Water authorities and small survey contractors need to map the beds of lakes, rivers and bays where a crewed boat is too large, too slow to launch or unsafe. They want a small unmanned battery catamaran that follows a planned course or a radio control, and carries an exchangeable instrument under water. Two people bring it in a van, launch it from a bank and work a full day without charging. A damaged hull or drive must be exchangeable at the bank with hand tools. Propulsion must stop when a button on the boat is pressed or when control is lost.

It must take these bought items: an instrument head with four M5 threads on a 46 mm circle; two satellite antennas, 153 mm across, 0.38 kg, with 5/8-11 threads; and a dome camera, 124 mm across, with three M4 threads on an 84 mm circle.

The maker is a small marine-equipment firm. It machines, welds, forms sheet, prints and assembles, and buys in castings, mouldings, extrusions, coatings, gears and circuit boards. It has no laminating room.

| Need | Target or limit |
|---|---|
| Volume | 20 boats a year |
| Instrument payload | 5 kg |
| Running time | 8 h at 1 m/s |
| Mass without instrument | 32 kg at most |
| Length; beam (van wheel arches) | 1,400 mm; 1,200 mm at most |
| Draught with payload | 200 mm at most |
| Antenna spacing, for heading | 800 mm at least |
| Push on an antenna | 100 N |
| Grounding | dead stop from 1 m/s without a leak |
| One hull flooded | boat stays afloat |
| Electronics housing and its connectors | IP67 |
| Environment | fresh and salt water, sun, -10 to 40 °C |
| Cost without instrument | parts €12,000 a boat; tooling €10,000 in all |

The designer's answer:

**1. Energy and the grounding blow set the sizes**

I allow 110 W for propulsion and electronics. Eight hours with a fifth in reserve needs 110 × 8 / 0.8 = 1,100 Wh. The hardest load is a dead stop on one hull. With about 12 kg taking part and an estimated stiffness of 455 kN/m, it is 1 m/s × √(12 × 455,000) = 2.3 kN. For full thrust I allow 50 N.

**2. Two closed hulls bolted to an open bridge**

The hulls stand 800 mm apart between centres, which gives 1,030 mm over the fenders. Going out to the 1,200 mm limit would give more turning leverage, but longer bridge legs that bend more in a grounding. A one-piece moulding of hulls and deck needs a tool over a metre square, and one split hull would scrap the boat. So each hull comes off by four M6 screws and its cable plugs. The screws end in blind threaded bosses inside the hull, so none has to seal.

**3. Batteries low, one in each hull**

A single pack in the middle would sit over 170 mm above the water. Two packs of 22.2 V and 25 Ah give 1,110 Wh, and their tops lie only 17 mm above the water line. Each lifts out through its own hatch. The price is that a pack has 2 mm of total end play in its tray, so it cannot be shifted to correct trim.

**4. Steering by thrust, with motors that may flood**

A rudder does little at standstill and hangs where weed collects. Two propellers 800 mm apart turn the boat on the spot. An inboard motor needs a shaft seal below water, so I use a coated outrunner that runs wet and drives the propeller directly.

- The 76 mm propeller runs in a 78 mm throat. The 98 mm nozzle ends 162 mm below the water, inside the draught limit.
- The motor gives 0.048 N·m/A, so 19 A makes 0.9 N·m. I estimate 0.3 N·m at 3,300 rpm and 40 N.
- Two water-lubricated acetal bushes carry the shaft. Thrust bears on a flange of 10 mm over a 5.1 mm bore: 50 N / 58 mm² = 0.9 MPa.

**5. The skeg meets the ground first**

A nylon skeg stands ahead of each nozzle and reaches 8 mm deeper. Bonded to plain shell, it would flex the 3 mm wall. A doubler, a keelson and two flanged floors inside therefore lead the blow into the hull's sides. No screw passes the shell there.

**6. Formed hulls, chosen by the tooling budget**

Injection tools for a 1.2 m hull are out of reach at 40 hulls a year, and there is no laminating room. ASA sheet in hollow tools suits the volume and stands sun better than ABS, which I keep for the inside. Before trimming, hull and deck are symmetrical about their centre line, and the hatch is symmetrical end for end. Three tools thus serve both sides. The hull is drawn from 8 mm sheet to a mean wall of 3 mm.

The formed inside strays by about 1 mm. Each fitting therefore lies on one wall of the hull, stands 1.5 mm clear of the others, and is set in gap-filling adhesive; the bulkheads stand clear all round, in sealant. Foam blocks and poured foam fill about 12.8 litres of each hull. The hatch gaskets and fenders are EPDM, which stays soft at -10 °C.

**7. A welded aluminium bridge**

A bolted tube frame could work loose at its clamps. I weld 6063 box tube under a 3 mm 5052 plate with wings bent down 30 degrees. A 40 mm deep leg cut at that slope is 46 mm high, so the side rails are 50 mm deep and carry the whole mitre. Sleeves in the bolt holes keep the screws from crushing the tubes.

**8. Antennas at the ends, on masts that fold**

Posts beyond the plate put the antennas 959 mm apart. A hand on the taller mast's antenna acts 510 mm above the pivot: 100 N gives 51 N·m. The 16 × 2.5 mm tube of 6061 has about 300 mm³ at its cross hole, hence 170 MPa against a yield near 275. The lock pin sits 25 mm below the pivot and takes 2 kN, or 52 MPa in double shear. With the pin drawn, and the aft mast's two stays unhooked, the mast folds away from the case.

**9. An instrument that can be raised**

A 14 mm stainless tube slides 130 mm in a clamp with a star knob. Lowered, the head reaches 132 mm below the water, past the 92 mm keels. A fixed mount could be struck at any landing. For a 150 N knock on the head, 173 mm below the clamp, the stress is 26 N·m / 223 mm³ = 116 MPa.

**10. A bought case, and a stop circuit that fails safe**

A sealed case of our own would need another large tool, so a bought IP67 case of 440 × 296 × 182 mm holds the electronics. It stands on solid feet with blind threads, so none of its mounting bolts leads inside. Each foot's shoulder sets its seal's squeeze to 0.5 of 2.5 mm.

The thrusters' relays sit in the hulls, but their coils are fed only from the case, through the watchdog and the stop button. A cut cable drops them. Power and signal leads part at plugs on the wings. The signal lead has a service loop, and leads to the lid have loops for its 100 degree swing.

**Making**

- ASA hulls, decks and hatches: formed and routed, with draft on the sides.
- Nozzles, propellers, sockets, coamings and skegs: laser-sintered nylon, which needs no tools at 20 to 40 a year. Bearing seats are reamed afterwards.
- Bulkheads, floors, trays and plates: laser cut; the battery trays and the bridge plate are also bent.
- Bridge tubes: sawn, then welded in a jig and powder coated.
- Bushes, collars, bosses and rod fittings: turned.
- Bought: motors, controllers, packs, case, camera, antennas, plugs and glands.

**Assembly and service**

1. Weld and coat the bridge.
2. Bond skegs, frames, trays, bulkheads and backing plates to the hulls; add foam, glands and the sockets of the thruster leads.
3. Build the thrusters and screw them on from below.
4. Fit controllers and relay boards, then bond coamings and decks.
5. Bolt on the hulls, then the instrument clamp and the case.
6. Fit camera, sockets and masts.
7. Lower in the packs, strap them and close the hatches.

A motor comes out forward after its nose cone and four arm screws are removed. To take it away alone, the bracket must also come off and the plug be taken off the motor's lead, because the lead runs through a closed slot in the bracket that the plug does not pass.

**Check against the brief**

- Volume: met; apart from three forming tools, no piece needs a mould of its own.
- Bought items: met; the rod's flange, the mast studs and the camera plate fit their threads and circles.
- Payload 5 kg: carried, but I estimate 2.6 degrees of trim by the bow. The packs can't shift it out, so steering and sounding at that trim have to be tested.
- Running time: not shown. 1,110 × 0.8 / 110 = 8.1 h leaves 1% on an assumed load; the power at 1 m/s with the instrument down, and the packs' capacity at -10 °C, are to be worked out and tested.
- Mass: 25 kg is the design figure, but my sum by pieces is nearer 28.7 kg. Both are under 32: met on paper as drawn, to be confirmed by weighing the first boat. The stronger bridge, skeg and bow have 3.3 kg left, and must be summed.
- Length and beam: met with the masts standing, about 1,240 mm over the thruster leads and 1,030 mm. Folded masts make it about 2,020 mm, so in the van they must stand or come off.
- Draught: 170 mm at the design line; 5 kg on about 0.4 m² of waterplane adds 13 mm, or 15 mm on the starboard hull: 185 of 200 mm. Not shown until the displacement at that line is worked out against 28.7 kg; to be confirmed afloat.
- Antenna spacing: met, 959 mm.
- Antenna push: mast and pin hold by calculation; the nylon socket is to be tested.
- Grounding: missed. I estimate up to 80 MPa in legs and rails, above the 65 MPa or so at which welded 6063-T6 yields, and the skeg's leading edge starts to yield. There is no margin even at 1 m/s: walls of 3 mm would make legs and rails 1.4 times as strong but also as stiff, which raises the blow and leaves up to 80 / √1.4 = 68 MPa. They need still thicker walls, and the skeg a thicker blade, to be worked out together with the blow. A steep bank strikes the bow instead of the skeg, and I have not sized the bow for that; its shell, foam and bulkhead must be worked out for the same stop. A lowered instrument can strike first, so it must be raised near a bank.
- Flooded hull: each hull carries 14.4 kg, half the heavier estimate. The rod stands 74 mm to starboard, so with a 5 kg instrument that hull carries 14.4 + 5 × 474 / 800 = 17.4 kg. With 10.6 litres of foam it would displace only 15.7 litres when flooded, 1.7 too few. Blocks ahead of the pack, and above and beside the large blocks, add 2.2 litres, so it displaces about 17.9. That covers its share with 0.5 kg to spare, heel left out. The need as a whole is still missed: what the heel and the heavier bridge ask on top has to be worked out, and the boat tested afloat.
- IP67: the case and connectors are rated, but the holes we cut in the case need a test. The camera outside is only IP66.
- Environment: to be tested. The plastics and coated aluminium suit it, but the thrusters' brass inserts sit in salt water against stainless screws and must become stainless too, and the bushes may wear at full thrust and in silty water: 0.9 MPa at 1.3 m/s has to be checked against acetal's limit in water.
- Stop: the circuit provides it for the button and a hung autopilot; to be tested on each boat. For a lost radio link the autopilot must be set to drop the relays, which isn't shown yet.
- Exchange at the bank: met for a hull and for a thruster. A lead that ran through to the controller would mean opening the stern panel, so it parts at a three-pole IP68 plug on the transom, above the water, made for 20 A against the controller's limit of 19 A. Such a plug does not pass the bracket's 6.5 mm groove, so the thruster comes off with its bracket, by four M5 screws.
- Cost: not costed. Three forming tools, printed nylon and the bought case serve it, but parts and tools must be priced against €12,000 and €10,000 before release.
- Two people: (28.7 + 5) / 2 = 17 kg each; where they grip the boat has to be worked out.
- Planned course or radio control: autopilot and receivers are drawn; to be tested afloat.

**Still missing from the drawn boat: stronger bridge, skeg and bow, stainless thruster inserts, and the foam that the heel and that bridge still ask**

The model that follows shows the boat without these changes. All of them hold up its release, since each answers a need of the brief.

design.py (build123d, millimetres) builds the pieces and their assembly, and ends with product, the parts list, where each made piece names the folder of its shop programs. Its other words: bodies: what moves as one, the first standing still; joins: how the copies of a body hold; joints: a tree, each at 0 in the pose drawn; after: joints that move first; holds_by: the pair that keeps a setting, or hand, or load; flexible: thin and springy; stops: copies that meet at the end of a range; cables: drawn only; order: each copy with the way it comes from, and how far; show: about six seconds of the product at work; comes_out: pulls right out; in_place: wound, tied or threaded where it sits; yearly: how many are made in a year; spec: the ratings, loads, sizes and flows of such a product; drives: what moves each axis; tools: tool points with their payload; balances: it walks, flies, swims or balances. Part 1 of 5:

FILE: design.py
"""Kalan hydrographic survey catamaran. The bow points to -y, port is +x; heights are named from the water line."""

from functools import cache
from math import acos, asin, atan, cos, degrees, pi, radians, sin, tan

from build123d import *


WATERLINE = 170  # above the heels of the skegs
HULL_X, HULL_Y = 400, 10
SIDES = (-1, 1)  # starboard, port
PAST, PAST_END = 130, 700  # beyond the hull's side and crown, and beyond its ends
CLEAR = {3: 3.4, 4: 4.5, 5: 5.5, 6: 6.6}  # ISO 273 clearance holes
INSERT_D, INSERT_L = {3: 4, 4: 5, 5: 6}, {3: 6, 4: 6, 5: 8}  # threaded inserts
TNC_D, TNC_PITCH = 11.1, 0.907  # 7/16-28 UNEF
N_D, N_PITCH, N_FLAT, SMA_D, SMA_PITCH = 15.875, 1.058, 7.2, 6.35, 0.706  # type N, 5/8-24 UNEF with a flat; SMA, 1/4-36 UNS
GLAND_HOLE, GLAND_THREAD = {10: 10.2, TNC_D: 11.3, 12: 12.2, 16: 16.2, 20: 20.2}, 12
NUT_T, NUT_PLAY = 5, 0.3  # tapped bronze plates, trapped in slots where a screw would jack an insert out

SKIN, BOND, LIP_PLAY, FOAM_GAP = 3, 0.1, 0.2, 0.6  # mean wall; least glue lines; the poured foam fills the bow, but is drawn clear of the shell
# The shell's inside is its free side and strays by 1 mm. Each fitting lies on one wall only, and stands GAP clear of the others; the glue fills up to 4 mm.
GAP, BEAD = 1.5, 3
HALF_BEAM, STERN_Y, STERN_R = 104, 600, 14
SIDE_R, SIDE_END, SHOULDER_R, NOSE_R = 6500, 375, 400, 28
RIM_Z, LIP_Z, DRAFT = 82, 64, 1.5
CROWN_Z, CROWN_R, SHEER_Y, SHEER_R, DECK_EDGE_R = 110, 400, -390, 1800, 4
KEEL_Z, DEADRISE, RUN_Y, RUN_ANGLE = -92, 10, 225, 9
FOREFOOT = [(-100, -462, 30, 12), (-50, -505, 31, 12), (0, -541, 34, 12), (35, -564, 39, 13), (55, -579, 48, 18), (68, -599, 60, 30)]  # height, stem, half angle, radius
RAIL_Z, RAIL_H, RAIL_W, RAIL_END_Y = 73, 22, 12, -262
SEAM = 3
HATCH_X, HATCH_Y, HATCH_R, HATCH_LEAN = 12, 353, 3, 3.8
SKIRT = [(-HATCH_Y, 37), (257, 28), (274, 14), (HATCH_Y, 14)]  # the stepped lower edge
GRIP_X, GRIP_Y, GRIP_L, GRIP_W, GRIP_DEPTH = 70, 150, 92, 21, 5
PANEL_Y, PANEL_Z, PANEL_X = 469, 33, 62
HATCH_CATCHES = [(86, -212), (86, 212)]  # each is a screw in an oval cup
PANEL_CATCHES = [(x, y) for x in (-66, 66) for y in (486, 578)]
CUP_L, CUP_W, CUP_WALL, CUP_LIP, CUP_FLOOR = 18, 10.4, 1.4, 1.5, 3.5
CUP_SEAT = (CUP_L + 0.6, CUP_W + 0.6)
LEDGE, LEDGE_LAP, GASKET_W, GASKET_T, GASKET_SQUEEZE = 7.2, 12, 8, 6, 2
TONGUE_X, TONGUE_T, TONGUE_Y, POCKET = (-2, 21), 3, 346, 9.5  # the hatch's tongue, and the depth of its pocket under the deck
TONGUE_LEAD, TONGUE_BOND = (5, 2), 0.3
COAMING_X = (TONGUE_X[0] - 1 - LEDGE_LAP, TONGUE_X[1] + GASKET_W + 1.5)  # the inboard ledge, from its glue flange to the opening
LEDGE_UNDER, LEDGE_RIB, BUTT_FLANGE = POCKET + 3, (3, 32), (15, 3)
STERN_DECK_Z, WELL_W, WELL_L, WELL_Y = 84, 96, 94, 531
BULKHEAD_T, FORE_BULKHEAD_Y, AFT_BULKHEAD_Y = 3, -375, 460
BULKHEAD_PORTS = [(22, 48, 16), (-22, 48, 12), (0, 68, 12)]  # main lead, signal lead, and a membrane vent that passes air but no water
FLOOR_Z, FLOOR_T, FLOOR_W, FLOOR_Y, LIMBER_R = -67, 6, 172, 178, 8
FRAME_Y, FRAME_X, FRAME_Z, FRAME_KNEE = 120, -68, 55, 34
TRAY_T, TRAY_W, TRAY_H, TRAY_L, TRAY_X, TRAY_TAB_W = 1.5, 48, 18, 372, 57.5, 42  # width and length inside; right under the hatch
BATTERY, STRAP_Y, BATTERY_HANDLE = (46, 370, 82), 90, (120, 20, 42)
BATTERY_SOCKETS, BATTERY_PLUG_H = {"main": (170, 14), "auxiliary": (146, 10), "charging": (-160, 16)}, 14  # on the pack's top: place and diameter
# A swamped hull displaces 17.9 litres, 12.8 of them foam, and carries 14.4 kg, or 17.4 kg to starboard with a 5 kg instrument
BAY_FOAM, AFT_FOAM, BAY_FOAM_X, STERN_FOAM = (90, 2 * FRAME_Y - BULKHEAD_T, 120), (90, 175, 140), -17, (112, 88, 70)
PACK_FOAM, SIDE_FOAM, TOP_FOAM = (52, 155, 140), (24, 100, 140), (90, 230, 20)  # ahead of the pack; inboard of the large blocks; on the fore one
PACK_FOAM_Y, SIDE_FOAM_Y = -272.5, 175
HULL_PORTS = {"power": (-60, 36), "signal": (270, 26), "vent": (60, 40)}  # on the inboard side
STERN_DRAIN, BAY_DRAIN, LEAD_PORT = (52, -16), (-60, 443), (-20, 42)  # x and height in the transom; x and y in the run; the thruster's lead enters above the water
SKEG_Y, SKEG_ROOT, SKEG_HEEL, SKEG_BASE = 430, (110, 10), (50, 7), (136, 44, 2.5)  # its trailing edge leaves room to draw the motor forward
SKEG_FLOOR_Y, SKEG_DOUBLER, SKEG_KEELSON = (318, 424), (298, 451, 64), (4, 30)  # the frame over the skeg: its floors; ends and width; thickness and height
SKEG_FLOOR = [(0, 0), (68, 0), (68, 4), (76, 12), (92, 12), (92, 34), (84, 34), (24, 55), (0, 55)]  # half a floor, with its limber corner; it dips under the backing plate
SKEG_WEB, SKEG_FLANGE, SKEG_CHEEK = 3, (16, 4), 30  # the cheeks are bonded to the hull's sides

# Thruster, stations counted aft from the nozzle's lip
THRUSTER_Y, THRUSTER_Z, PAD_R = 515, -113, 53
NOZZLE_D, THROAT_D, NOZZLE_L, HUB_D = 98, 78, 50, 41
PROP_D, PROP_PITCH, BLADES = 76, 70, 3
SHAFT_D, SHAFT_PLAY, TUBE_D, TUBE_L, STATOR_BOND = 5, 0.03, 10, 30, 0.15
BUSH_D, BUSH_BORE, BUSH_L, BUSH_FLANGE, BUSH_PRESS = 7, 5.1, 6, 1, 0.08  # the bore closes by about 0.05 in its seat
STATOR_D, STATOR_AT, STATOR_L, ROTOR_D, ROTOR_END = 28, 8, 20, 35, 36
COLLAR_D, COLLAR_L, COLLAR_AT = 12, 6, -8.1
NOSE_AT, NOSE_L, NOSE_SCREW_R, PROP_SCREW_R, LEAD_R = -9, 31, 13.5, 9, 12
NOSE_POCKET_R, NOSE_POCKET_DEPTH, NOSE_SLOT_L, NOSE_SLOT_W = 8, 4, 20, 8  # room for the shaft's end, and the lead's way out
ARM_R, ARM_SCREW_AT, ARM_ANGLES = 43, 7, (60, 120, 240, 300)  # a driver passes under the hull to all four
NOSE_GRIP, BRACKET_GRIP, HUB_END, ARM_SEAT_R = 6, 4, 39, 46  # under the heads of the screws
PAD_HOLES = [(a, s) for a in (-9.5, 9.5) for s in (16, 35)]
BRACKET_Y, BRACKET_L, BRACKET_W, LEAD_GROOVE = 546, 84, 36, 6.5
BRACKET_FLANGE, FLANGE_Y, PAD_T, PAD_BOSS = (74, 116, 5), 529, 3, (15, 12)
BRACKET_SCREWS = [(x, FLANGE_Y + y) for x in (-28, 28) for y in (-47, 47)]  # ahead of the nozzle and behind it
SPREADER, SPREADER_Y, SPREADER_Z = (88, 80, 3), 540, 10  # the board stays above the water line
SPREADER_SCREWS = [(30, -34), (30, 34)]
HULL_BOARD, HULL_BOARD_X, CONTROLLER, CONTROLLER_X = (58, 78), -14, (26, 55, 14), 30
BOARD_T, BOARD_EDGE, BOARD_HOLE, STANDOFF_D, STANDOFF_L = 1.6, 4.5, 3.2, 4.2, 8

# Bridge
PLATFORM_Z, PLATE_T, BEND_X, BEND_R, SLOPE = 160, 3, 129, 6, 30
PLATFORM_Y = (-100, 312)
WING = [(145, -100), (288, -273), (288, 409), (144, 312)]  # seen from above
WINDOWS = [[(150, -10), (150, -68), (252, -186), (260, -153)],
           [(152, 116), (258, -86), (266, 140), (266, 351), (192, 304), (192, 226), (152, 218)]]
WINDOW_R, PLATFORM_WINDOW = 9, (170, 196, 20)  # the last lies under the case
WING_RIB, WING_RIB_X = (3, 25), 285  # on edge under the wing's outer strip, from leg to leg
TUBE_WALL, TUBE_R, BEAM, BAR, SIDE_RAIL = 2, 2, (20, 40), (20, 20), (20, 50)  # the rail is deep enough for the whole mitre of a leg
RAIL_X, RAIL_Y = BEND_X - SIDE_RAIL[0] / 2, (-100, 340)
RAIL_CAP, BAR_ROOT_X = (32, SIDE_RAIL[1], 4), (118, 114)  # the caps close the rails, and carry all four walls of each bar
SMALL_SLEEVE, LARGE_SLEEVE, SLEEVE_PLAY, WELD_CHAMFER = (8, 1), (10, 1.5), 0.1, 1  # diameter and wall of the sleeves that keep bolts from crushing the tubes
CROSS_Y = (0, 260)
LEGS = {"fore": (-63, -1.21, -282), "aft": (278, 0.64, 386)}  # head, splay, middle of the foot plate
FOOT, FOOT_Z, FOOT_HOLES = (90, 76, 5), 22, [(-33, -10), (29, -26)]
FOOT_HOLE, SHELL_HOLE = 7, 9  # for M6; the wide holes in the shell let the backing plates be bonded where the bridge's welding jig has the feet
FOOT_PAD_T, BACKING, BACKING_BOND = 2, (98, 84, 3), 0.2
FOOT_BOSS, BOSS_SPIGOT, BOSS_TAP, FOOT_INSERT_L = (16, 22), 12, (8, 1, 14, 17), 12  # blind M8 x 1: size, pitch, thread and drilled depth; its insert passes the shell's hole
LEG_DOUBLER = (32, 1.5, 8, 119)  # on the fore legs: width, thickness, start from the head's mitre, and end
POST, POST_H, POST_Y = (60, 25), 78, (-411, 458)
BAR_X, BRACE_Z, BRACE_X = 14.5, 92, 280
EYES, WING_PLUGS = [(275, -175), (276, 266)], [(270, -128), (163.5, 238)]
SOCKET_BOLTS = [(x, z) for x in (-15, 15) for z in (124, 106)]
NUT_BAR, NUT_BAR_DEPTH = (10, 38), 8  # one for each upright pair of screws
SOCKET_DOWELS, DOWEL, DOWEL_SEAT, DOWEL_HOLE = [(x, 148) for x in (-16, 16)], (6, 16), (5.9, 12), 6.1  # pressed into the socket, they hold it plumb on its post
SOCKET_LUG, SOCKET_LUG_Z, KEEPER_PILOT = (25.5, 19.5), (88, 112), 2.3  # reach to the side and from the post; each lug's screw keeps a nut bar in
MAST_OFFSET, MAST_Z, PIN_Z, LOCK_Z, MAST_FOLD = 45, 85, 116, 91, 90
SOCKET_W, SOCKET_FOOT, MAST_PLAY = 46, (34, 73), 0.3
PIVOT_D, PIVOT_L, PIVOT_PLAY, PIVOT_THREAD, PIVOT_HEAD = 6, 45, 0.03, 9.5, (10, 4.5)  # ISO 7379 shoulder screw in reamed holes
LOCK_D, LOCK_PLAY, LOCK_L, LOCK_CLEAR = 5, 0.05, 41, 33  # ball-lock pin 5 x 35, for holes of 5 H11 or closer; the last: how far it is drawn to free the mast
LOCK_BUSH, LOCK_FLANGE = (7, 7), (9, 1)  # the balls, 5.5 across, catch behind the far bush's flange
MAST_D, MAST_WALL, MAST_L, STAY_Z = 16, 2.5, (485, 505), 520
STUD_D, STUD_PITCH, STUD_L, STUD_COLLAR, STUD_SPIGOT = 15.875, 2.309, 18, (20, 4), (10.9, 22)  # 5/8-11 UNC survey thread
STUD_RELIEF, STUD_LEAD, LEAD_IN = (12.6, 4), 1.5, 0.8
GNSS_D, GNSS_H, GNSS_PLUG_R, TNC_Z = 153, 64, 44, 14
ROD_XY, ROD_D, ROD_WALL, ROD_L, ROD_PITCH, ROD_TRAVEL = (-74, -359), 14, 2.5, 271, 1, 130
CLAMP_Z, CLAMP_D, CLAMP_SCREW_Z, KNOB_D = (62, 163), 36, 104, 32
CLAMP_SKIRT, CLAMP_WAIST_Z, CLAMP_CORE, CLAMP_GUSSET = (48, 92), 141, 25, (170, 41, 10)  # diameter and top; angle, reach and thickness
CLAMP_BAR_BOLTS, CLAMP_BRACE_BOLT, CLIP_BOLT = (241, 279), 80, 168  # along the bars
CAP_D, CAP_L = 18, 21
THUMB_NUT, THUMB_NUT_R, CLAMP_FOOT_GRIP = 16, 14.5, 26  # the square nut, and its outer face from the rod's axis; from the brace to its screw's washer
CLAMP_SEAM_Z, CLAMP_RECESS = 151, (6, 3, 13.5, -35)  # in its top: diameter, depth, radius and angle
FLANGE_D, FLANGE_T, FLANGE_HUB, FLANGE_PCD, FLANGE_HOLE = 60, 5, (22, 22), 46, 5.5
TRANSDUCER_PLUG = (8.4, 16)
CAMERA_XY, CAMERA_D, CAMERA_H, DOME_R, DOME_Z, CAMERA_PCD = (172, -392), 124, 50, 43, 49, 84
CAMERA_PLATE, CAMERA_PLATE_T = [(150, -325), (78, -172), (22, -326), (70, -408), (150, -440)], 6
CAMERA_BOLTS, CAMERA_SINK, SUNK_HEAD_D = (142, 230), 13.5, 11.2  # along the port bar; ISO 10642 M5 heads lie below the surface
CAMERA_RIB, CAMERA_RIB_AT = (90, 4, 3), (97, -320)

# Case, in its own coordinates
CASE_Y, SPACER_FLATS, SPACER_H, SEAL_T, WASHER_T = 120, 17, 9, 1, {5: 1, 6: 1.6, 10: 2}
SPACER_SEAL_T, SPACER_SEAL_SQUEEZE, SPACER_SHANK_D = 2.5, 0.5, 12  # the plain shank centres the seal in the floor's hole, and its length sets the squeeze
SPACER_STUD, SPACER_PITCH, SPACER_RUN_OUT = (10, 14), 1, 1.7  # M10 x 1
SPACER_TAPS = {6: (1, 12, 14), 4: (0.7, 7.5, 9)}  # blind, from below and from above: pitch, thread and drilled depth
CASE_W, CASE_L, CASE_R, CASE_WALL, SPLIT_Z, LID_Z, FIELD_Z = 276, 420, 30, 4, 124, 182, 180
CASE_LIFT = SPACER_H + SPACER_SEAL_T - SPACER_SEAL_SQUEEZE
SPACER_SHOULDER = CASE_LIFT + CASE_WALL
SPACER_TOP = SPACER_SHOULDER + SPACER_STUD[1]
FIELD, RUNNEL_X, RUNNEL_W = (170, 328, 12), 73, 6  # two runnels drain the lid's sunk field aft
FLANGE_W, FLANGE_H, BANDS = 10, 8, [(18, 55), (91, 116)]
LATCH_Y, LATCH_W, RIB_T, RIB_X = 116, 39, 8, 168
HINGE_X, LATCH_PIVOT, PIN_D, LID_OPEN, LATCH_OPEN = 158, (-158, 143), 4, 100, 207
LATCH_TAIL_Z = 61  # a finger passes between the tail and the plug under it
KEEPER_X = -159  # the latch hooks under its keeper plumb below its pivot, so a pull on the lid cannot open it
HANDLE_Y, HANDLE_PIVOT = 69, (-155, 96)
CASE_BOLTS = [(x, y) for x in (-116, 116) for y in (-180, 180)]
INLET_Z, SWITCH_Z = 25, 75
FRONT_PORTS = {"coax": (-16, 84, TNC_D), "spare": (10, 64, 12), "sounder": (-28, 33, 16), "camera": (10, 35, 12)}
BACK_PORTS = {"coax": (-40, 40, TNC_D), "vent": (40, 80, 12)}
HOUSING_Y, HOUSING, HOUSING_WALL = 12, (62, 287, 46), 3
HOUSING_SCREWS = [(x, y) for x in (-21, 21) for y in (-105, 95)]
RADIO, RADIO_SCREWS, RADIO_LEAD_Y = (40, 150, 30), (-70, 60), -5
ROD_AERIAL_Y, ROD_AERIAL_SEAT, WHIP_Y = 134, 28, -149
AERIAL_WALL, AERIAL_WELL, AERIAL_D, AERIAL_Z = 4, 28, 21, (6, 26, 298, 320)  # above the seat: the plug's mouth, the tube's foot, the cap's, and the top
AERIAL_SPIGOT = (16, 12)  # the tube is bonded over a spigot on its foot and on its cap
JACK_THREAD, JACK_NUT, JACK_TAIL = 19, (19, 3), (20, -15)  # 12 of the thread stand above the nut, and the plug takes 9; reach and height of the cable's ferrule
SMA_L, SMA_PLUG_AT, SMA_PLUG_L = 8, 3, 13  # on the radio's aft end
WHIP_STUD, WHIP_BASE_D = (10, 14), 17  # M10 x 1
WHIP_RING, WHIP_GROOVE = (11, 1.5), (10.8, 14.8, 1.15)  # the O-ring under its base is squeezed by 23%
DISPLAY, DISPLAY_Y, DISPLAY_AT, DISPLAY_LEAN, BUTTON_Y = (24, 76, 6), 10, (-158, 155), 22, -40
PANEL_SCREWS, PANEL_SCREW_Z, PANEL_HALF = (-62, 62), 146, 87
PANEL_HOLES = [*((y, CLEAR[4]) for y in PANEL_SCREWS), (DISPLAY_Y, 6), (BUTTON_Y, 6)]
PANEL_GASKET, PANEL_GASKET_Z, PANEL_RECESS = (24, 144, 3), 147.5, 2
BUTTON_NUT, BUTTON_GRIP = (14, 2.5), 4
SHELF = (250, 384, 2)
POWER_BOARD, POWER_BOARD_XY = (110, 80), (-50, 0)
MODULES = {"Sounder unit": ((96, 76, 34), (-50, -125)), "Ethernet switch": ((62, 58, 22), (62, -125)),  # size and place
           "Autopilot": ((70, 82, 20), (66, 0)), "Computer": ((92, 64, 30), (-50, 120)),
           "RTK receiver": ((66, 54, 20), (60, 92)), "Control receiver": ((46, 26, 14), (60, 155))}
EAR, EAR_T, SOCKET_PITCH, SOCKET_H = 6, 3, 11, 4
SOCKETS = {**dict.fromkeys(MODULES, 4), "Ethernet switch": 5, "Autopilot": 6}
HULL_PLUGS = {"battery": (-12, -29), "controller": (12, 29), "signal": (20, -16), "throttle": (20, -3)}  # sockets on the hull board
POWER_PLUGS = {"pack starboard": (-38, -32), "pack port": (-24, -32), "main switch": (-46, -12), "stop": (-48, 11), "signal starboard": (-38, 33), "signal port": (-23, 33),
               "autopilot": (-4, 33), "computer": (14, 33), "RTK": (27, 33), "display": (-33, 4), "monitor": (-33, 13),
               "radio": (-2, -33), "switch": (11, -33), "sounder": (27, -33), "camera": (40, -33)}  # sockets on the power board
PLUG_POLE = 2.5  # from the middle of the main switch's socket, or the stop button's, to each of its two leads

BREAK = 0.3  # on the edges of turned pieces, and on the cut edges of the bridge plate

LOW = (Align.CENTER, Align.CENTER, Align.MIN)
HIGH = (Align.CENTER, Align.CENTER, Align.MAX)
UP, DOWN = Vector(0, 0, 1), Vector(0, 0, -1)


def block(x0, x1, y0, y1, z0, z1):
    return Solid.make_box(x1 - x0, y1 - y0, z1 - z0, Plane((x0, y0, z0)))


def peg(plane, d, start, end):
    """A round solid along a plane's normal."""
    return Solid.make_cylinder(d / 2, end - start, plane.offset(start))


def facing(point, way, across=None):
    way = Vector(way).normalized()
    across = Vector(across or ((1, 0, 0) if abs(way.X) < 0.9 else (0, 1, 0)))
    return Plane(point, x_dir=across - way * across.dot(way), z_dir=way)


def flipped(plane, depth=0):
    """The plane on the far side of a wall, facing the other way."""
    return Plane(plane.offset(-depth).origin, x_dir=plane.x_dir, z_dir=-plane.z_dir)


def turned(points):
    """A solid of revolution about z from (radius, z) corners."""
    return Solid.revolve(Face(Wire.make_polygon([(r, 0, z) for r, z in points])), 360, Axis.Z)


def corners(size):
    return [(a * (size[0] / 2 - BOARD_EDGE), b * (size[1] / 2 - BOARD_EDGE)) for a in SIDES for b in SIDES]


# ---------------------------------------------------------------- hull lines (port hull: +x is outboard)

SIDE_TURN = asin(SIDE_END / SIDE_R)


def plan(grow, z):
    """The deck's outline, grown all round."""
    ray = lambda a: Vector(cos(a), sin(a))
    side = Vector(HALF_BEAM - SIDE_R, 0)
    shoulder = side + ray(-SIDE_TURN) * (SIDE_R - SHOULDER_R)
    nose_turn = acos(-shoulder.X / (SHOULDER_R - NOSE_R))
    nose = shoulder + ray(-nose_turn) * (SHOULDER_R - NOSE_R)
    quarter = side + ray(SIDE_TURN) * (SIDE_R - STERN_R)
    corner = Vector(quarter.X - (STERN_Y - STERN_R - quarter.Y) * tan(SIDE_TURN), STERN_Y - STERN_R)
    arcs = [[centre + ray(a) * (r + grow) for a in (p, (p + q) / 2, q)] for centre, r, p, q in
            ((shoulder, SHOULDER_R, -nose_turn, -SIDE_TURN), (side, SIDE_R, -SIDE_TURN, SIDE_TURN), (corner, STERN_R, SIDE_TURN, pi / 2))]
    half = [*(Edge.make_three_point_arc(*a) for a in arcs), Edge.make_line(arcs[1][2], arcs[2][0])]
    across = lambda p: Vector(-p.X, p.Y)
    ends = [Edge.make_three_point_arc(across(arcs[0][0]), nose - Vector(0, NOSE_R + grow), arcs[0][0]), Edge.make_line(arcs[2][2], across(arcs[2][2]))]
    return Pos(0, 0, z) * Wire([*ends, *half, *(e.mirror(Plane.YZ) for e in half)])


def topsides(inset, lean, z0, z1):
    """The outline carried up and down from the rim, leaning outward."""
    return Solid.make_loft([plan((z - RIM_Z) * tan(radians(lean)) - inset, z) for z in (z0, z1)], ruled=True)


def waterplane(z, stem, angle, r):
    a, reach = radians(angle), 330
    p = Vector(r * cos(a), stem + r - r * sin(a), z)
    q = p + Vector(sin(a), cos(a)) * reach
    across = lambda v: Vector(-v.X, v.Y, v.Z)
    return Wire([Edge.make_line(across(q), across(p)), Edge.make_three_point_arc(across(p), (0, stem, z), p), Edge.make_line(p, q), Edge.make_line(q, across(q))])


RUN = facing((0, RUN_Y, KEEL_Z), (0, -sin(radians(RUN_ANGLE)), cos(radians(RUN_ANGLE))))


def on_run(y, x=0):
    """The outside of the flat run aft, facing into the hull."""
    return facing((x, y, KEEL_Z + (y - RUN_Y) * tan(radians(RUN_ANGLE))), RUN.z_dir)


@cache
def hull_body(inset, top):
    """The hull's outside (inset 0) or its room: topsides, V bottom, flat run and hollow forefoot."""
    keel, rise = KEEL_Z + inset / cos(radians(DEADRISE)), PAST * tan(radians(DEADRISE))
    vee = Face(Wire.make_polygon([(x, -PAST_END, z) for x, z in ((0, keel), (PAST, keel + rise), (PAST, 200), (-PAST, 200), (-PAST, keel + rise))]))
    body = (topsides(SKIN + inset, DRAFT, KEEL_Z - 5, top) & Solid.extrude(vee, (0, 2 * PAST_END, 0))).solid().split(RUN.offset(inset)).solid()
    forefoot = Solid.make_loft([waterplane(*row) for row in FOREFOOT])
    flare = Shell([f for f in forefoot.faces() if abs(f.normal_at().Z) < 0.99 and f.normal_at().Y < 0.5])
    if inset:
        flare = Shell(Solid.thicken(flare, -inset).faces().filter_by(lambda f: f.area > 500 and f.normal_at().Y > 0.1 and f.geom_type == GeomType.OFFSET))
    return Compound(body.split(flare, Keep.ALL)).solids().sort_by(SortBy.VOLUME)[-1]


@cache
def crown(inset):
    """All that lies under the cambered deck, which falls toward the bow."""
    r, half = CROWN_R - inset, PAST
    top, edge = CROWN_Z - inset, CROWN_Z - CROWN_R + (r * r - half * half) ** 0.5
    y = SHEER_Y
    section = Face(Wire([Edge.make_three_point_arc((-half, y, edge), (0, y, top), (half, y, edge)),
                         *Wire.make_polygon([(half, y, edge), (half, y, -20), (-half, y, -20), (-half, y, edge)], close=False).edges()]))
    return Solid.extrude(section, (0, 1020, 0)).fuse(Solid.revolve(section, 9, Axis((0, y, CROWN_Z - SHEER_R), (1, 0, 0))))


@cache
def deck_body(inset, lean, bottom, edge_r=None, play=0):
    body = (topsides(inset - play, lean, bottom, CROWN_Z + 5) & crown(inset)).solid()
    edge = [e for e in body.edges() if e.bounding_box().min.Z > RIM_Z and all(abs(plan(-inset, v.Z).distance_to(v)) < 2 for v in (e @ 0.3, e @ 0.5))]
    return body.fillet(edge_r or DECK_EDGE_R - inset, edge)


def on_crown(x, y):
    return facing((x, y, CROWN_Z - CROWN_R + (CROWN_R ** 2 - x * x) ** 0.5), (x, 0, (CROWN_R ** 2 - x * x) ** 0.5))


def on_flank(y, z, side=1):
    """The hull's inboard side, facing the tunnel; the plane's x runs along the hull and away from its middle."""
    turn = asin(max(-SIDE_END, min(y, SIDE_END)) / SIDE_R)
    half = HALF_BEAM - SIDE_R * (1 - cos(turn)) - max(y - SIDE_END, 0) * tan(turn) - (SKIN + (RIM_Z - z) * tan(radians(DRAFT))) / cos(turn)
    return facing((-side * half, y, z), (-side * cos(turn), sin(turn), -tan(radians(DRAFT))), (side * sin(turn) * y, cos(turn) * y, 0))


def foot_holes(leg, side=1):
    plane = on_flank(LEGS[leg][2], FOOT_Z, side)
    up = plane.y_dir if plane.y_dir.Z > 0 else -plane.y_dir
    return [plane.shift_origin(plane.origin + plane.x_dir * u + up * v) for u, v in FOOT_HOLES]


def on_transom(x, z, side=1):
    return facing((side * x, STERN_Y - SKIN - (RIM_Z - z) * tan(radians(DRAFT)), z), (0, 1, -tan(radians(DRAFT))))


def drains(side=1):
    """One in the stern, and one at the aft end of the battery's bay; both empty with the bow lifted."""
    return [on_transom(*STERN_DRAIN, side), flipped(on_run(BAY_DRAIN[1], side * BAY_DRAIN[0]))]


def hull_holes(side=1):
    """Each drilled hole: the outside of the shell there, and its diameter."""
    return [*((p, SHELL_HOLE) for leg in LEGS for p in foot_holes(leg, side)), *((on_flank(*at, side), GLAND_HOLE[12]) for at in HULL_PORTS.values()),
            *((flipped(on_run(y, x)), CLEAR[5]) for x, y in BRACKET_SCREWS), (on_transom(*LEAD_PORT, side), GLAND_HOLE[20]), *((p, GLAND_HOLE[12]) for p in drains(side))]


def hatch_side(gap):
    """The hatch seen from the side, grown by the seam's gap."""
    with BuildSketch(Plane.YZ) as outline:
        Polygon(*SKIRT, (HATCH_Y, PAST), (-HATCH_Y, PAST), align=None)
        fillet(outline.vertices().filter_by(lambda v: v.Y < RIM_Z), 4)
        if gap:
            offset(amount=gap)
    return outline.sketch


def hatch_top(gap):
    """The hatch seen from above, grown by the seam's gap."""
    with BuildSketch() as outline:
        with Locations((HATCH_X + 75, 0)):
            RectangleRounded(150 + 2 * gap, 2 * (HATCH_Y + gap), HATCH_R + gap)
    return outline.sketch


def panel_side(gap):
    """The aft panel's skirt seen from the side."""
    with BuildSketch(Plane.YZ) as outline:
        with Locations((PANEL_Y + 100, PANEL_Z + 60)):
            RectangleRounded(200 + 2 * gap, 120 + 2 * gap, HATCH_R + gap)
    return outline.sketch


def prism(sketch, way, start, end):
    return Solid.extrude(Pos(Vector(way) * start) * sketch.face(), Vector(way) * (end - start))


def oval(plane, length, width, start, end):
    with BuildSketch() as outline:
        SlotOverall(length, width)
    return plane.location * prism(outline.sketch, UP, start, end)


def grip(y, inset):
    """A finger recess with sides at 45 degrees, or the bulge under it."""
    grow = inset * 2 ** 0.5
    rings = []
    for depth in (inset - 1, inset + GRIP_DEPTH):
        with BuildSketch(on_crown(GRIP_X, y).offset(-depth)) as ring:
            RectangleRounded(GRIP_W + 2 * (grow - depth), GRIP_L + 2 * (grow - depth), GRIP_DEPTH + 2 + grow - depth)
        rings.append(ring.sketch.face().outer_wire())
    recess = Solid.make_loft(rings, ruled=True)
    return recess.fillet(inset + 0.5, recess.faces().filter_by(GeomType.PLANE).sort_by(Axis.Z)[0].edges()) if inset else recess


@cache
def hatch_body(inset, bottom=0):
    return deck_body(inset, HATCH_LEAN, bottom, DECK_EDGE_R - inset * 0.6).cut(*(grip(s * GRIP_Y, inset) for s in SIDES))


def hatch_opening(grow):
    """The way through the coaming, which passes inside the two catches."""
    lap = LEDGE_LAP - grow
    frame = Solid.extrude(Face(plan(grow - 17, 0)), (0, 0, PAST)) & block(COAMING_X[1] - grow, PAST, lap - HATCH_Y, HATCH_Y - lap, 0, PAST)
    return frame.solid().cut(*(oval(Plane((x + 10, y, 0)), 62 - 1.5 * grow, 30 - 1.5 * grow, 0, PAST) for x, y in HATCH_CATCHES))


# ---------------------------------------------------------------- hull pieces

@cache
def make_hull_port():
    with BuildPart() as hull:
        add(hull_body(0, RIM_Z))
        add(hull_body(SKIN, RIM_Z + 5), mode=Mode.SUBTRACT)
        add(prism(hatch_side(SEAM), (1, 0, 0), 0, PAST), mode=Mode.SUBTRACT)
        add(prism(panel_side(SEAM), (1, 0, 0), PANEL_X - SEAM, PAST), mode=Mode.SUBTRACT)
        add([peg(plane, d, -6, 2) for plane, d in hull_holes()], mode=Mode.SUBTRACT)
    return hull.part


def make_hull_starboard():
    return mirror(make_hull_port(), Plane.YZ)


def deck_room():
    return deck_body(SKIN, -DRAFT, LIP_Z - 5, play=LIP_PLAY)


@cache
def make_deck_port():
    with BuildPart() as deck:
        add(deck_body(0, -DRAFT, LIP_Z))
        add(deck_room(), mode=Mode.SUBTRACT)
        split(bisect_by=facing((0, PANEL_Y - 2, 0), (0, -1, 0)))
        add(prism(hatch_top(SEAM), UP, 0, PAST), mode=Mode.SUBTRACT)
    return deck.part


def make_deck_starboard():
    return mirror(make_deck_port(), Plane.YZ)


@cache
def make_hatch_port():
    with BuildPart() as hatch:
        add(hatch_body(0))
        add(hatch_body(SKIN, -5), mode=Mode.SUBTRACT)
        add(prism(hatch_top(0), UP, 0, PAST), mode=Mode.INTERSECT)
        add(prism(hatch_side(0), (1, 0, 0), 0, PAST), mode=Mode.INTERSECT)
        add([oval(on_crown(*at), *CUP_SEAT, -5, 2) for at in HATCH_CATCHES], mode=Mode.SUBTRACT)
    return hatch.part


def make_hatch_starboard():
    return mirror(make_hatch_port(), Plane.YZ)


@cache
def make_aft_panel_port():
    skirt = topsides(SKIN, DRAFT, PANEL_Z, LIP_Z + 4).fuse(topsides(1, 0, LIP_Z, LIP_Z + 4)).cut(topsides(2 * SKIN - 0.3, 0, 0, RIM_Z))
    with BuildPart() as panel:
        add(deck_body(0, -DRAFT, LIP_Z))
        add(deck_body(SKIN - 0.3, -DRAFT, LIP_Z - 5), mode=Mode.SUBTRACT)
        split(bisect_by=facing((0, PANEL_Y, 0), (0, 1, 0)))
        add(skirt & prism(panel_side(0), (1, 0, 0), PANEL_X, PAST))
        with BuildSketch(Plane((0, WELL_Y, STERN_DECK_Z + GASKET_T - GASKET_SQUEEZE))):  # the rib that bears on the gasket
            RectangleRounded(WELL_W + 12, WELL_L + 12, 14)
            RectangleRounded(WELL_W + 4, WELL_L + 4, 10, mode=Mode.SUBTRACT)
        add(extrude(amount=30, mode=Mode.PRIVATE) & crown(1))
        add([oval(on_crown(*at), *CUP_SEAT, -5, 2) for at in PANEL_CATCHES], mode=Mode.SUBTRACT)
    return panel.part


def make_aft_panel_starboard():
    return mirror(make_aft_panel_port(), Plane.YZ)


def make_catch_cup():
    with BuildPart() as cup:
        with BuildSketch():
            SlotOverall(CUP_L + 2 * CUP_LIP, CUP_W + 2 * CUP_LIP)
        extrude(amount=1)
        with BuildSketch():
            SlotOverall(CUP_L, CUP_W)
        extrude(amount=-LEDGE)
        with BuildSketch(Plane.XY.offset(1)):
            SlotOverall(CUP_L - 2 * CUP_WALL, CUP_W - 2 * CUP_WALL)
        extrude(amount=-1 - CUP_FLOOR, mode=Mode.SUBTRACT)
        Hole(CLEAR[4] / 2)
    return cup.part


@cache
def make_coaming_right():  # half of the hatch's ledge, with the wall behind its skirt
    end, inset = HATCH_Y + SEAM + LEDGE_LAP, SKIN + BOND
    outside = (topsides(SKIN + inset, DRAFT, 2, CROWN_Z) & crown(inset)).solid()
    filler = deck_body(inset + 0.2, -DRAFT, RIM_Z + 0.5) & block(0, PAST, HATCH_Y + SEAM, end, 0, PAST)
    room = (topsides(SKIN + inset + 2.5, DRAFT, 0, CROWN_Z) & crown(LEDGE + 3)).solid()
    catch = on_crown(*HATCH_CATCHES[1])
    with BuildPart() as coaming:
        add(outside)
        add(filler)
        add(block(COAMING_X[0], PAST, 0, end, 0, PAST), mode=Mode.INTERSECT)
        add(room, mode=Mode.SUBTRACT)
        add(peg(catch, 12, -17, -LEDGE - 1))
        add(outside & block(HALF_BEAM - BUTT_FLANGE[0], PAST, 0, BUTT_FLANGE[1], 0, PAST))  # where the two halves are bonded to each other
        add(block(*COAMING_X, 0, end, CROWN_Z - LEDGE_UNDER, CROWN_Z - LEDGE - 2))
        for x in (COAMING_X[0], COAMING_X[1] - LEDGE_RIB[0]):  # ribs under the inboard ledge
            add(block(x, x + LEDGE_RIB[0], 0, end, CROWN_Z - LEDGE_RIB[1], CROWN_Z - LEDGE - 2))
        add(prism(hatch_top(SEAM), UP, RIM_Z, PAST).cut(crown(LEDGE)), mode=Mode.SUBTRACT)
        add(block(TONGUE_X[0] - 1, TONGUE_X[1] - 3, -1, TONGUE_Y + 2, CROWN_Z - POCKET, PAST), mode=Mode.SUBTRACT)
        add(hatch_opening(0) & block(0, PAST, -1, end, RIM_Z, PAST), mode=Mode.SUBTRACT)
        add(peg(catch, INSERT_D[4], -15, 0), mode=Mode.SUBTRACT)
    return coaming.part


def make_coaming_left():
    return mirror(make_coaming_right(), Plane.YZ)


def tongue_section():
    half = (TONGUE_X[1] - TONGUE_X[0]) / 2
    return [(-half, 0), (half, 0), (half, TONGUE_T), (TONGUE_LEAD[0] - half, TONGUE_T), (-half, TONGUE_T - TONGUE_LEAD[1])]


def make_hatch_tongue():  # its bevel leads it under the deck, so that swinging the hatch down squeezes the gasket along the inboard edge too
    with BuildPart() as tongue:
        with BuildSketch(Plane.XZ):
            Polygon(*tongue_section(), align=None)
        extrude(amount=TONGUE_Y, both=True)
    return tongue.part


def make_hatch_gasket():  # drawn free; the hatch squeezes it by 30%
    with BuildPart() as gasket:
        add(hatch_opening(1 + GASKET_W))
        add(hatch_opening(1), mode=Mode.SUBTRACT)
        add(crown(LEDGE - GASKET_T), mode=Mode.INTERSECT)
        add(crown(LEDGE), mode=Mode.SUBTRACT)
    return gasket.part


@cache
def make_stern_coaming_port():
    inset = 2 * SKIN + BOND
    wall = topsides(inset, DRAFT, PANEL_Z - SEAM - LEDGE_LAP, STERN_DECK_Z).cut(topsides(inset + 2.5, DRAFT, 0, STERN_DECK_Z + 1))
    with BuildPart() as coaming:
        add(topsides(inset + GAP, DRAFT, RIM_Z - 12, STERN_DECK_Z))
        add(topsides(inset + GAP + 2.5, DRAFT, 0, STERN_DECK_Z - 3), mode=Mode.SUBTRACT)
        add(wall & block(PANEL_X - SEAM - LEDGE_LAP, PAST, 0, PAST_END, 0, PAST))
        add(topsides(SKIN + 0.5, 0, RIM_Z + BOND, STERN_DECK_Z) & block(-PAST, PANEL_X - SEAM, 0, PAST_END, 0, PAST))  # the lip that lies on the hull's rim
        add(topsides(SKIN + 0.5, 0, RIM_Z + BOND, STERN_DECK_Z) & block(-PAST, PAST, 0, PANEL_Y - SEAM, 0, PAST))
        split(bisect_by=facing((0, AFT_BULKHEAD_Y, 0), (0, 1, 0)))
        with BuildSketch(Plane((0, WELL_Y, 0))):
            RectangleRounded(WELL_W, WELL_L, 8)
        extrude(amount=PAST, mode=Mode.SUBTRACT)
        for at in PANEL_CATCHES:
            add(peg(on_crown(*at), 11, -22.5, -LEDGE))
            add(peg(on_crown(*at), INSERT_D[4], -15, 0), mode=Mode.SUBTRACT)
    return coaming.part


def make_stern_coaming_starboard():
    return mirror(make_stern_coaming_port(), Plane.YZ)


def make_stern_gasket():
    with BuildPart() as gasket:
        with BuildSketch():
            RectangleRounded(WELL_W + 16, WELL_L + 16, 16)
            RectangleRounded(WELL_W, WELL_L, 8, mode=Mode.SUBTRACT)
        extrude(amount=GASKET_T)
    return gasket.part


def hull_section(y, sides, ends):
    """The room inside hull and deck, drawn in x and height, less a gap at the sides and another at bottom and crown."""
    half = -on_flank(y, RIM_Z).origin.X - SKIN - sides
    under_deck = lambda x: CROWN_Z - CROWN_R + ((CROWN_R - SKIN - ends) ** 2 - x * x) ** 0.5
    room = (hull_body(SKIN, RIM_Z + 5) & Face.make_rect(400, 400, Plane.XZ.offset(-y))).face()
    chines = sorted((round(v.X - sides, 2), round(v.Z + ends, 2)) for v in room.vertices() if v.X > 1 and v.Z < 0)
    keel = round(room.bounding_box().min.Z + ends, 2)
    right = [*chines, (half, RIM_Z), (half, under_deck(half))]
    left = [(-x, z) for x, z in reversed(right)]
    with BuildSketch() as section:
        with BuildLine():
            Polyline(*left, *([(0, keel)] if keel < chines[0][1] - 0.5 else []), *right)
            ThreePointArc(right[-1], (0, under_deck(0)), left[0])
        make_face()
    return section.sketch


def bulkhead(y, holes=()):
    """y: its narrow face."""
    outline = hull_section(y, GAP, GAP)
    with BuildPart() as plate:
        with BuildSketch():
            add(outline)
            for x, z, d in holes:
                with Locations((x, z)):
                    Circle(GLAND_HOLE[d] / 2, mode=Mode.SUBTRACT)
        extrude(amount=BULKHEAD_T)
    return plate.part


def bulkhead_seal(y):
    """The sealant that fills the gap between a bulkhead and hull and deck, with a fillet on the side of the battery's bay."""
    way = Vector(0, -1 if y > 0 else 1, 0)
    ends = sorted((y, y + way.Y * (BULKHEAD_T + BEAD)))
    plate, clear = (Pos(0, y, 0) * Rot(90, 0, 0) * hull_section(y, gap, gap) for gap in (GAP, GAP + BEAD))
    hull, deck = hull_body(SKIN, RIM_Z + 5) & block(-PAST, PAST, *ends, -PAST, RIM_Z), deck_room() & block(-PAST, PAST, *ends, RIM_Z, PAST)
    with BuildPart() as seal:
        add([hull, deck])
        add([prism(plate, way, 0, BULKHEAD_T), prism(clear, way, 0, BULKHEAD_T + BEAD)], mode=Mode.SUBTRACT)
    return seal.part


def make_fore_bulkhead():
    return bulkhead(FORE_BULKHEAD_Y)


def make_aft_bulkhead():
    return bulkhead(AFT_BULKHEAD_Y, BULKHEAD_PORTS)


def make_fore_seal():
    return bulkhead_seal(FORE_BULKHEAD_Y)


def make_aft_seal():
    return bulkhead_seal(AFT_BULKHEAD_Y)


def make_frame():  # a floor that runs on up the inboard side and under the deck, to carry the hatch's ledge
    ribs, ledge, edge = CROWN_Z - LEDGE_RIB[1] - GAP, CROWN_Z - LEDGE_UNDER - BOND, COAMING_X[0] - GAP
    left, right = COAMING_X[0] + LEDGE_RIB[0] + GAP, COAMING_X[1] - LEDGE_RIB[0] - GAP
    web = hull_section(FRAME_Y + BULKHEAD_T / 2, GAP, BOND)
    with BuildPart() as frame:
        extrude(web, amount=BULKHEAD_T, dir=UP)
        with BuildSketch():
            Polygon((FLOOR_W / 2, -PAST), (PAST, -PAST), (PAST, PAST), (edge, PAST), (edge, ribs), (left, ribs), (left, ledge), (right, ledge), (right, FRAME_Z),
                    (FRAME_X, FRAME_Z), (FRAME_X, FLOOR_Z + FRAME_KNEE), (FRAME_X + FRAME_KNEE, FLOOR_Z), (FLOOR_W / 2, FLOOR_Z), align=None)
            fillet(vertices().group_by(Axis.X)[0], 20)
            with Locations((0, KEEL_Z + SKIN)):
                Circle(LIMBER_R)
        extrude(amount=BULKHEAD_T, mode=Mode.SUBTRACT)
    return frame.part


def make_floor():  # with a limber hole over the keel
    keel = KEEL_Z + (SKIN + BOND) / cos(radians(DEADRISE))
    bilge = keel + FLOOR_W / 2 * tan(radians(DEADRISE))
    with BuildPart() as floor:
        with BuildSketch():
            Polygon((0, keel), (FLOOR_W / 2, bilge), (FLOOR_W / 2, FLOOR_Z), (-FLOOR_W / 2, FLOOR_Z), (-FLOOR_W / 2, bilge), align=None)
            with Locations((0, keel)):
                Circle(LIMBER_R, mode=Mode.SUBTRACT)
        extrude(amount=FLOOR_T)
    return floor.part


def make_battery_tray():  # a tab at each end stops the pack when the boat runs into a bank
    with BuildPart() as tray:
        for plane, inside, length in ((Plane.XZ, TRAY_W, TRAY_L - 2 * TRAY_T), (Plane.YZ, TRAY_L, TRAY_TAB_W)):
            with BuildSketch(plane):
                with Locations((0, TRAY_H)):
                    RectangleRounded(inside + 2 * TRAY_T, 2 * TRAY_H, 2 * TRAY_T)
                    RectangleRounded(inside, 2 * (TRAY_H - TRAY_T), TRAY_T, mode=Mode.SUBTRACT)
                split(bisect_by=Plane.XZ.offset(-TRAY_H))
            extrude(amount=length / 2, both=True)
    return tray.part


def make_battery():  # thirty 21700 cells in two rows, with the management board at the aft end
    length, width, height = BATTERY_HANDLE
    with BuildPart() as pack:
        Box(*BATTERY, align=LOW)
        fillet(pack.edges().filter_by(Axis.Z), 10)
        chamfer(pack.faces().filter_by(Axis.Z).edges(), 2)
        add([peg(Plane((0, y, BATTERY[2])), d, 0, BATTERY_PLUG_H) for y, d in BATTERY_SOCKETS.values()])  # two with their plugs in, one capped
        with Locations((0, -130, BATTERY[2])), GridLocations(16, 0, 2, 1):
            Box(10, 22, 10, align=LOW)  # fuse holders
        with BuildSketch(Plane.YZ):  # the webbing handle stands up in the hatchway
            with Locations((0, BATTERY[2])):
                RectangleRounded(length, 2 * height, 22)
                RectangleRounded(length - 4, 2 * height - 4, 20, mode=Mode.SUBTRACT)
        extrude(amount=width / 2, both=True)
    return pack.part


def make_strap():
    w, h = TRAY_W + 2 * TRAY_T, BATTERY[2] + TRAY_T
    with BuildPart() as strap:
        with BuildSketch(Plane.XZ) as loop:
            Polygon((w / 2, 0), (w / 2, TRAY_H), (BATTERY[0] / 2, h), (-BATTERY[0] / 2, h), (-w / 2, TRAY_H), (-w / 2, 0), align=None)
            inside = loop.face()
            offset(amount=1.2)
            add(inside, mode=Mode.SUBTRACT)
        extrude(amount=12.5, both=True)
        with Locations((0, 0, h + 1)):
            Box(30, 31, 7, align=LOW)  # cam buckle
    return strap.part


def make_bow_foam():
    with BuildPart() as foam:
        add(hull_body(SKIN + FOAM_GAP, RIM_Z + 5))
        add(block(-PAST, PAST, -PAST_END, FORE_BULKHEAD_Y, KEEL_Z, RIM_Z), mode=Mode.INTERSECT)
    return foam.part


def foam_block(size):
    with BuildPart() as foam:
        Box(*size, align=LOW)
    return foam.part


def make_bay_foam():
    return foam_block(BAY_FOAM)


def make_aft_foam():
    return foam_block(AFT_FOAM)


def make_stern_foam():
    return foam_block(STERN_FOAM)


def make_pack_foam():
    return foam_block(PACK_FOAM)


def make_side_foam():
    return foam_block(SIDE_FOAM)


def make_top_foam():
    return foam_block(TOP_FOAM)


def make_skeg_frame():  # a doubler, a keelson and two flanged floors lead the skeg's loads into the hull's sides
    seat = lambda y: on_run(y).offset(SKIN + BOND)
    fore, aft, width = SKEG_DOUBLER
    along = lambda y: (y - fore) / cos(radians(RUN_ANGLE))
    outside, inside = (topsides(2 * SKIN + GAP + inset, DRAFT, KEEL_Z, RIM_Z) for inset in (0, SKEG_WEB))
    with BuildSketch(Plane.XZ) as floor:
        Polygon(*SKEG_FLOOR, align=None)
        mirror(about=Plane.YZ)
    web, flanges, cheeks = (prism(floor.sketch, (0, 1, 0), -w / 2, w / 2) for w in (SKEG_WEB, SKEG_FLANGE[0], SKEG_CHEEK))
    between = Pos(0, 0, -SKEG_FLANGE[1]) * cheeks & block(-PAST, PAST, -PAST, PAST, SKEG_WEB, PAST)
    with BuildPart() as frame:
        for place in (seat(y).location for y in SKEG_FLOOR_Y):
            add([place * web, place * flanges.cut(between), (place * cheeks).cut(inside)])
        add(outside, mode=Mode.INTERSECT)
        with BuildSketch(seat((fore + aft) / 2)):
            RectangleRounded(width, along(aft), 12)
        extrude(amount=SKEG_WEB)
        with BuildSketch(Plane(seat(fore).location * Plane.YZ.location)):
            Polygon((0, 0), (along(aft), 0), (along(aft), SKEG_WEB), *((along(y), SKEG_KEELSON[1]) for y in reversed(SKEG_FLOOR_Y)), (0, SKEG_WEB), align=None)
        extrude(amount=SKEG_KEELSON[0] / 2, both=True)
    return frame.part


def make_skeg():  # takes the ground and the weed ahead of the nozzle, and leads it into the frame above; no screw passes the shell
    root = flipped(on_run(SKEG_Y - SKEG_ROOT[0] / 2))
    with BuildPart() as skeg:
        for plane, (chord, thickness) in ((root.offset(SKEG_BASE[2]), SKEG_ROOT), (facing((0, SKEG_Y - SKEG_HEEL[0] / 2, -WATERLINE), DOWN), SKEG_HEEL)):
            with BuildSketch(plane):
                Ellipse(thickness / 2, chord / 2)
        loft()
        with BuildSketch(root):
            SlotOverall(*SKEG_BASE[:2], rotation=90)
        extrude(amount=SKEG_BASE[2])
    return skeg.part


@cache
def rail_ring(grow):
    path = plan(grow, 0)
    start = Vector(HALF_BEAM + grow, 0, 0)
    section = Face(Wire([Edge.make_line(start - UP * RAIL_H / 2, start + UP * RAIL_H / 2),
                         Edge.make_three_point_arc(start + UP * RAIL_H / 2, start + Vector(RAIL_W, 0, 0), start - UP * RAIL_H / 2)]))
    return Solid.sweep(section, path, is_frenet=False)


def rail(*zones, grow=0.0):
    """A length of the half-round fender; turned over, it fits the other hull."""
    with BuildPart() as length:
        add([block(*zone, -20, 20) for zone in zones])
        add(rail_ring(grow), mode=Mode.INTERSECT)
    return length.part


def make_bow_rail():
    return rail((0, PAST, -PAST_END, -HATCH_Y - 1), (-PAST, 0, -PAST_END, RAIL_END_Y))

def make_hatch_rail():
    return rail((0, PAST, -HATCH_Y, HATCH_Y), grow=-1)


def make_quarter_rail():
    return rail((0, PAST, HATCH_Y + 1, PANEL_Y - 1))


def make_stern_rail():
    return rail((0, PAST, PANEL_Y, STERN_Y - 6))


def foot_outline(size, hole):
    with BuildPart() as plate:
        with BuildSketch():
            RectangleRounded(*size[:2], 8)
            with Locations(*FOOT_HOLES):
                Circle(hole / 2, mode=Mode.SUBTRACT)
        extrude(amount=size[2] / 2, both=True)
    return plate.part


def make_foot_plate():
    return foot_outline(FOOT, FOOT_HOLE)


def make_foot_pad():  # a hard packer
    return foot_outline((*FOOT[:2], FOOT_PAD_T), SHELL_HOLE)


def make_backing_plate():  # bonded over both holes of the shell
    return foot_outline(BACKING, BOSS_SPIGOT + 0.2)


def blind_tap(d, pitch, thread, depth):
    """A tapped blind hole along +z, with the drill's point."""
    core = (d - pitch) / 2
    return turned([(0, 0), (d / 2, 0), (d / 2, thread), (core, thread), (core, depth), (0, depth + 0.6 * core)])


def make_foot_boss():  # welded tight into the backing plate; its hole is blind, so no screw has to seal
    with BuildPart() as boss:
        Cylinder(BOSS_SPIGOT / 2, BACKING[2], align=LOW)
        with Locations((0, 0, BACKING[2])):
            Cylinder(FOOT_BOSS[0] / 2, FOOT_BOSS[1] - BACKING[2], align=LOW)
        chamfer(boss.edges().sort_by(Axis.Z)[0], BREAK)
        add(blind_tap(*BOSS_TAP), mode=Mode.SUBTRACT)
    return boss.part


# ---------------------------------------------------------------- thruster (z runs aft, +x is up)

def radial(angle, s, r=0):
    way = Vector(cos(radians(angle)), sin(radians(angle)))
    return facing(way * r + UP * s, way, UP)


def make_nozzle():
    tail = ROTOR_END + 7
    with BuildPart() as nozzle:
        with BuildSketch(Plane.XZ):
            with BuildLine():
                Spline((NOZZLE_D / 2 - 2, 0), (THROAT_D / 2 + 2.5, 5), (THROAT_D / 2, 15), tangents=[(-1, 0), (0, 1)])
                Polyline((THROAT_D / 2, 15), (THROAT_D / 2, 36), (THROAT_D / 2 + 1, NOZZLE_L), (THROAT_D / 2 + 3.5, NOZZLE_L))
                Spline((THROAT_D / 2 + 3.5, NOZZLE_L), (NOZZLE_D / 2, 12), tangents=[(0.3, -1), (0, -1)])
                Line((NOZZLE_D / 2, 12), (NOZZLE_D / 2, 2))
                RadiusArc((NOZZLE_D / 2, 2), (NOZZLE_D / 2 - 2, 0), 2)
            make_face()
            with BuildLine():  # tail cone, hollow toward the motor
                RadiusArc((HUB_D / 2, tail + 7), (2, tail + 37), -45)
                Polyline((2, tail + 37), (0, tail + 37), (0, tail + 30), (HUB_D / 2 - 3, tail + 8), (HUB_D / 2 - 3, tail), (HUB_D / 2, tail), (HUB_D / 2, tail + 7))
            make_face()
        revolve(axis=Axis.Z)
        with Locations((0, 0, tail)), PolarLocations((HUB_D + THROAT_D) / 4 + 0.5, 4):
            Box((THROAT_D - HUB_D) / 2 + 4, 2.5, NOZZLE_L - tail - 1, align=LOW)  # vanes
        with BuildSketch(radial(0, 25.5, PAD_R)):
            RectangleRounded(31, 31, 6)
        extrude(amount=-12)
        add([peg(facing((PAD_R, a, s), (1, 0, 0)), INSERT_D[3], -8, 0) for a, s in PAD_HOLES], mode=Mode.SUBTRACT)
        for angle in ARM_ANGLES:
            with Locations(Rot(0, 0, angle) * Pos(ARM_R - 5, 0, -1)):
                Box(10, 8.4, 13, align=LOW, mode=Mode.SUBTRACT)
            add(peg(radial(angle, ARM_SCREW_AT), 3.2, ARM_R - 1, 60), mode=Mode.SUBTRACT)
            add(peg(radial(angle, ARM_SCREW_AT), 6.2, ARM_SEAT_R, 60), mode=Mode.SUBTRACT)
    return nozzle.part


def make_motor_base():  # the stator is bonded on its tube while shims in the air gap centre it
    seat = TUBE_D / 2 - STATOR_BOND
    with BuildPart() as base:
        add(turned([(BUSH_D / 2, 0), (HUB_D / 2 - 2.5, 0), (HUB_D / 2 - 2.5, NOSE_AT), (HUB_D / 2, NOSE_AT), (HUB_D / 2, 6), (HUB_D / 2 - 2.5, 6), (HUB_D / 2 - 2.5, 3),
                    (TUBE_D / 2 + 1.5, 3), (TUBE_D / 2 + 1.5, STATOR_AT), (seat, STATOR_AT), (seat, TUBE_L - BREAK), (seat - BREAK, TUBE_L), (BUSH_D / 2, TUBE_L)]))
        for angle in ARM_ANGLES:
            with BuildSketch(radial(angle, -1.5, HUB_D / 2 - 1.5)):
                Ellipse(6.5, 2.5)
            with BuildSketch(radial(angle, ARM_SCREW_AT, ARM_R - 8)):
                Ellipse(4.5, 2.5)
            loft()
            with Locations(Rot(0, 0, angle) * Pos(ARM_R - 4.6, 0, 2)):
                Box(9, 8, 10, align=LOW)
            add(peg(radial(angle, ARM_SCREW_AT), 2.3, ARM_R - 8, ARM_R), mode=Mode.SUBTRACT)
        with Locations((0, NOSE_SCREW_R + 1, NOSE_AT), (0, -NOSE_SCREW_R - 1, NOSE_AT)):
            Cylinder(5, -NOSE_AT, align=LOW)
        with Locations((0, NOSE_SCREW_R, NOSE_AT), (0, -NOSE_SCREW_R, NOSE_AT)):
            Cylinder(INSERT_D[3] / 2, 8, align=LOW, mode=Mode.SUBTRACT)
        add(peg(Plane((LEAD_R, 0, 0)), 7.5, -1, 4), mode=Mode.SUBTRACT)
        add(peg(radial(180, COLLAR_AT + COLLAR_L / 2), 5, 10, 25), mode=Mode.SUBTRACT)  # way for the set screw's key
    return base.part
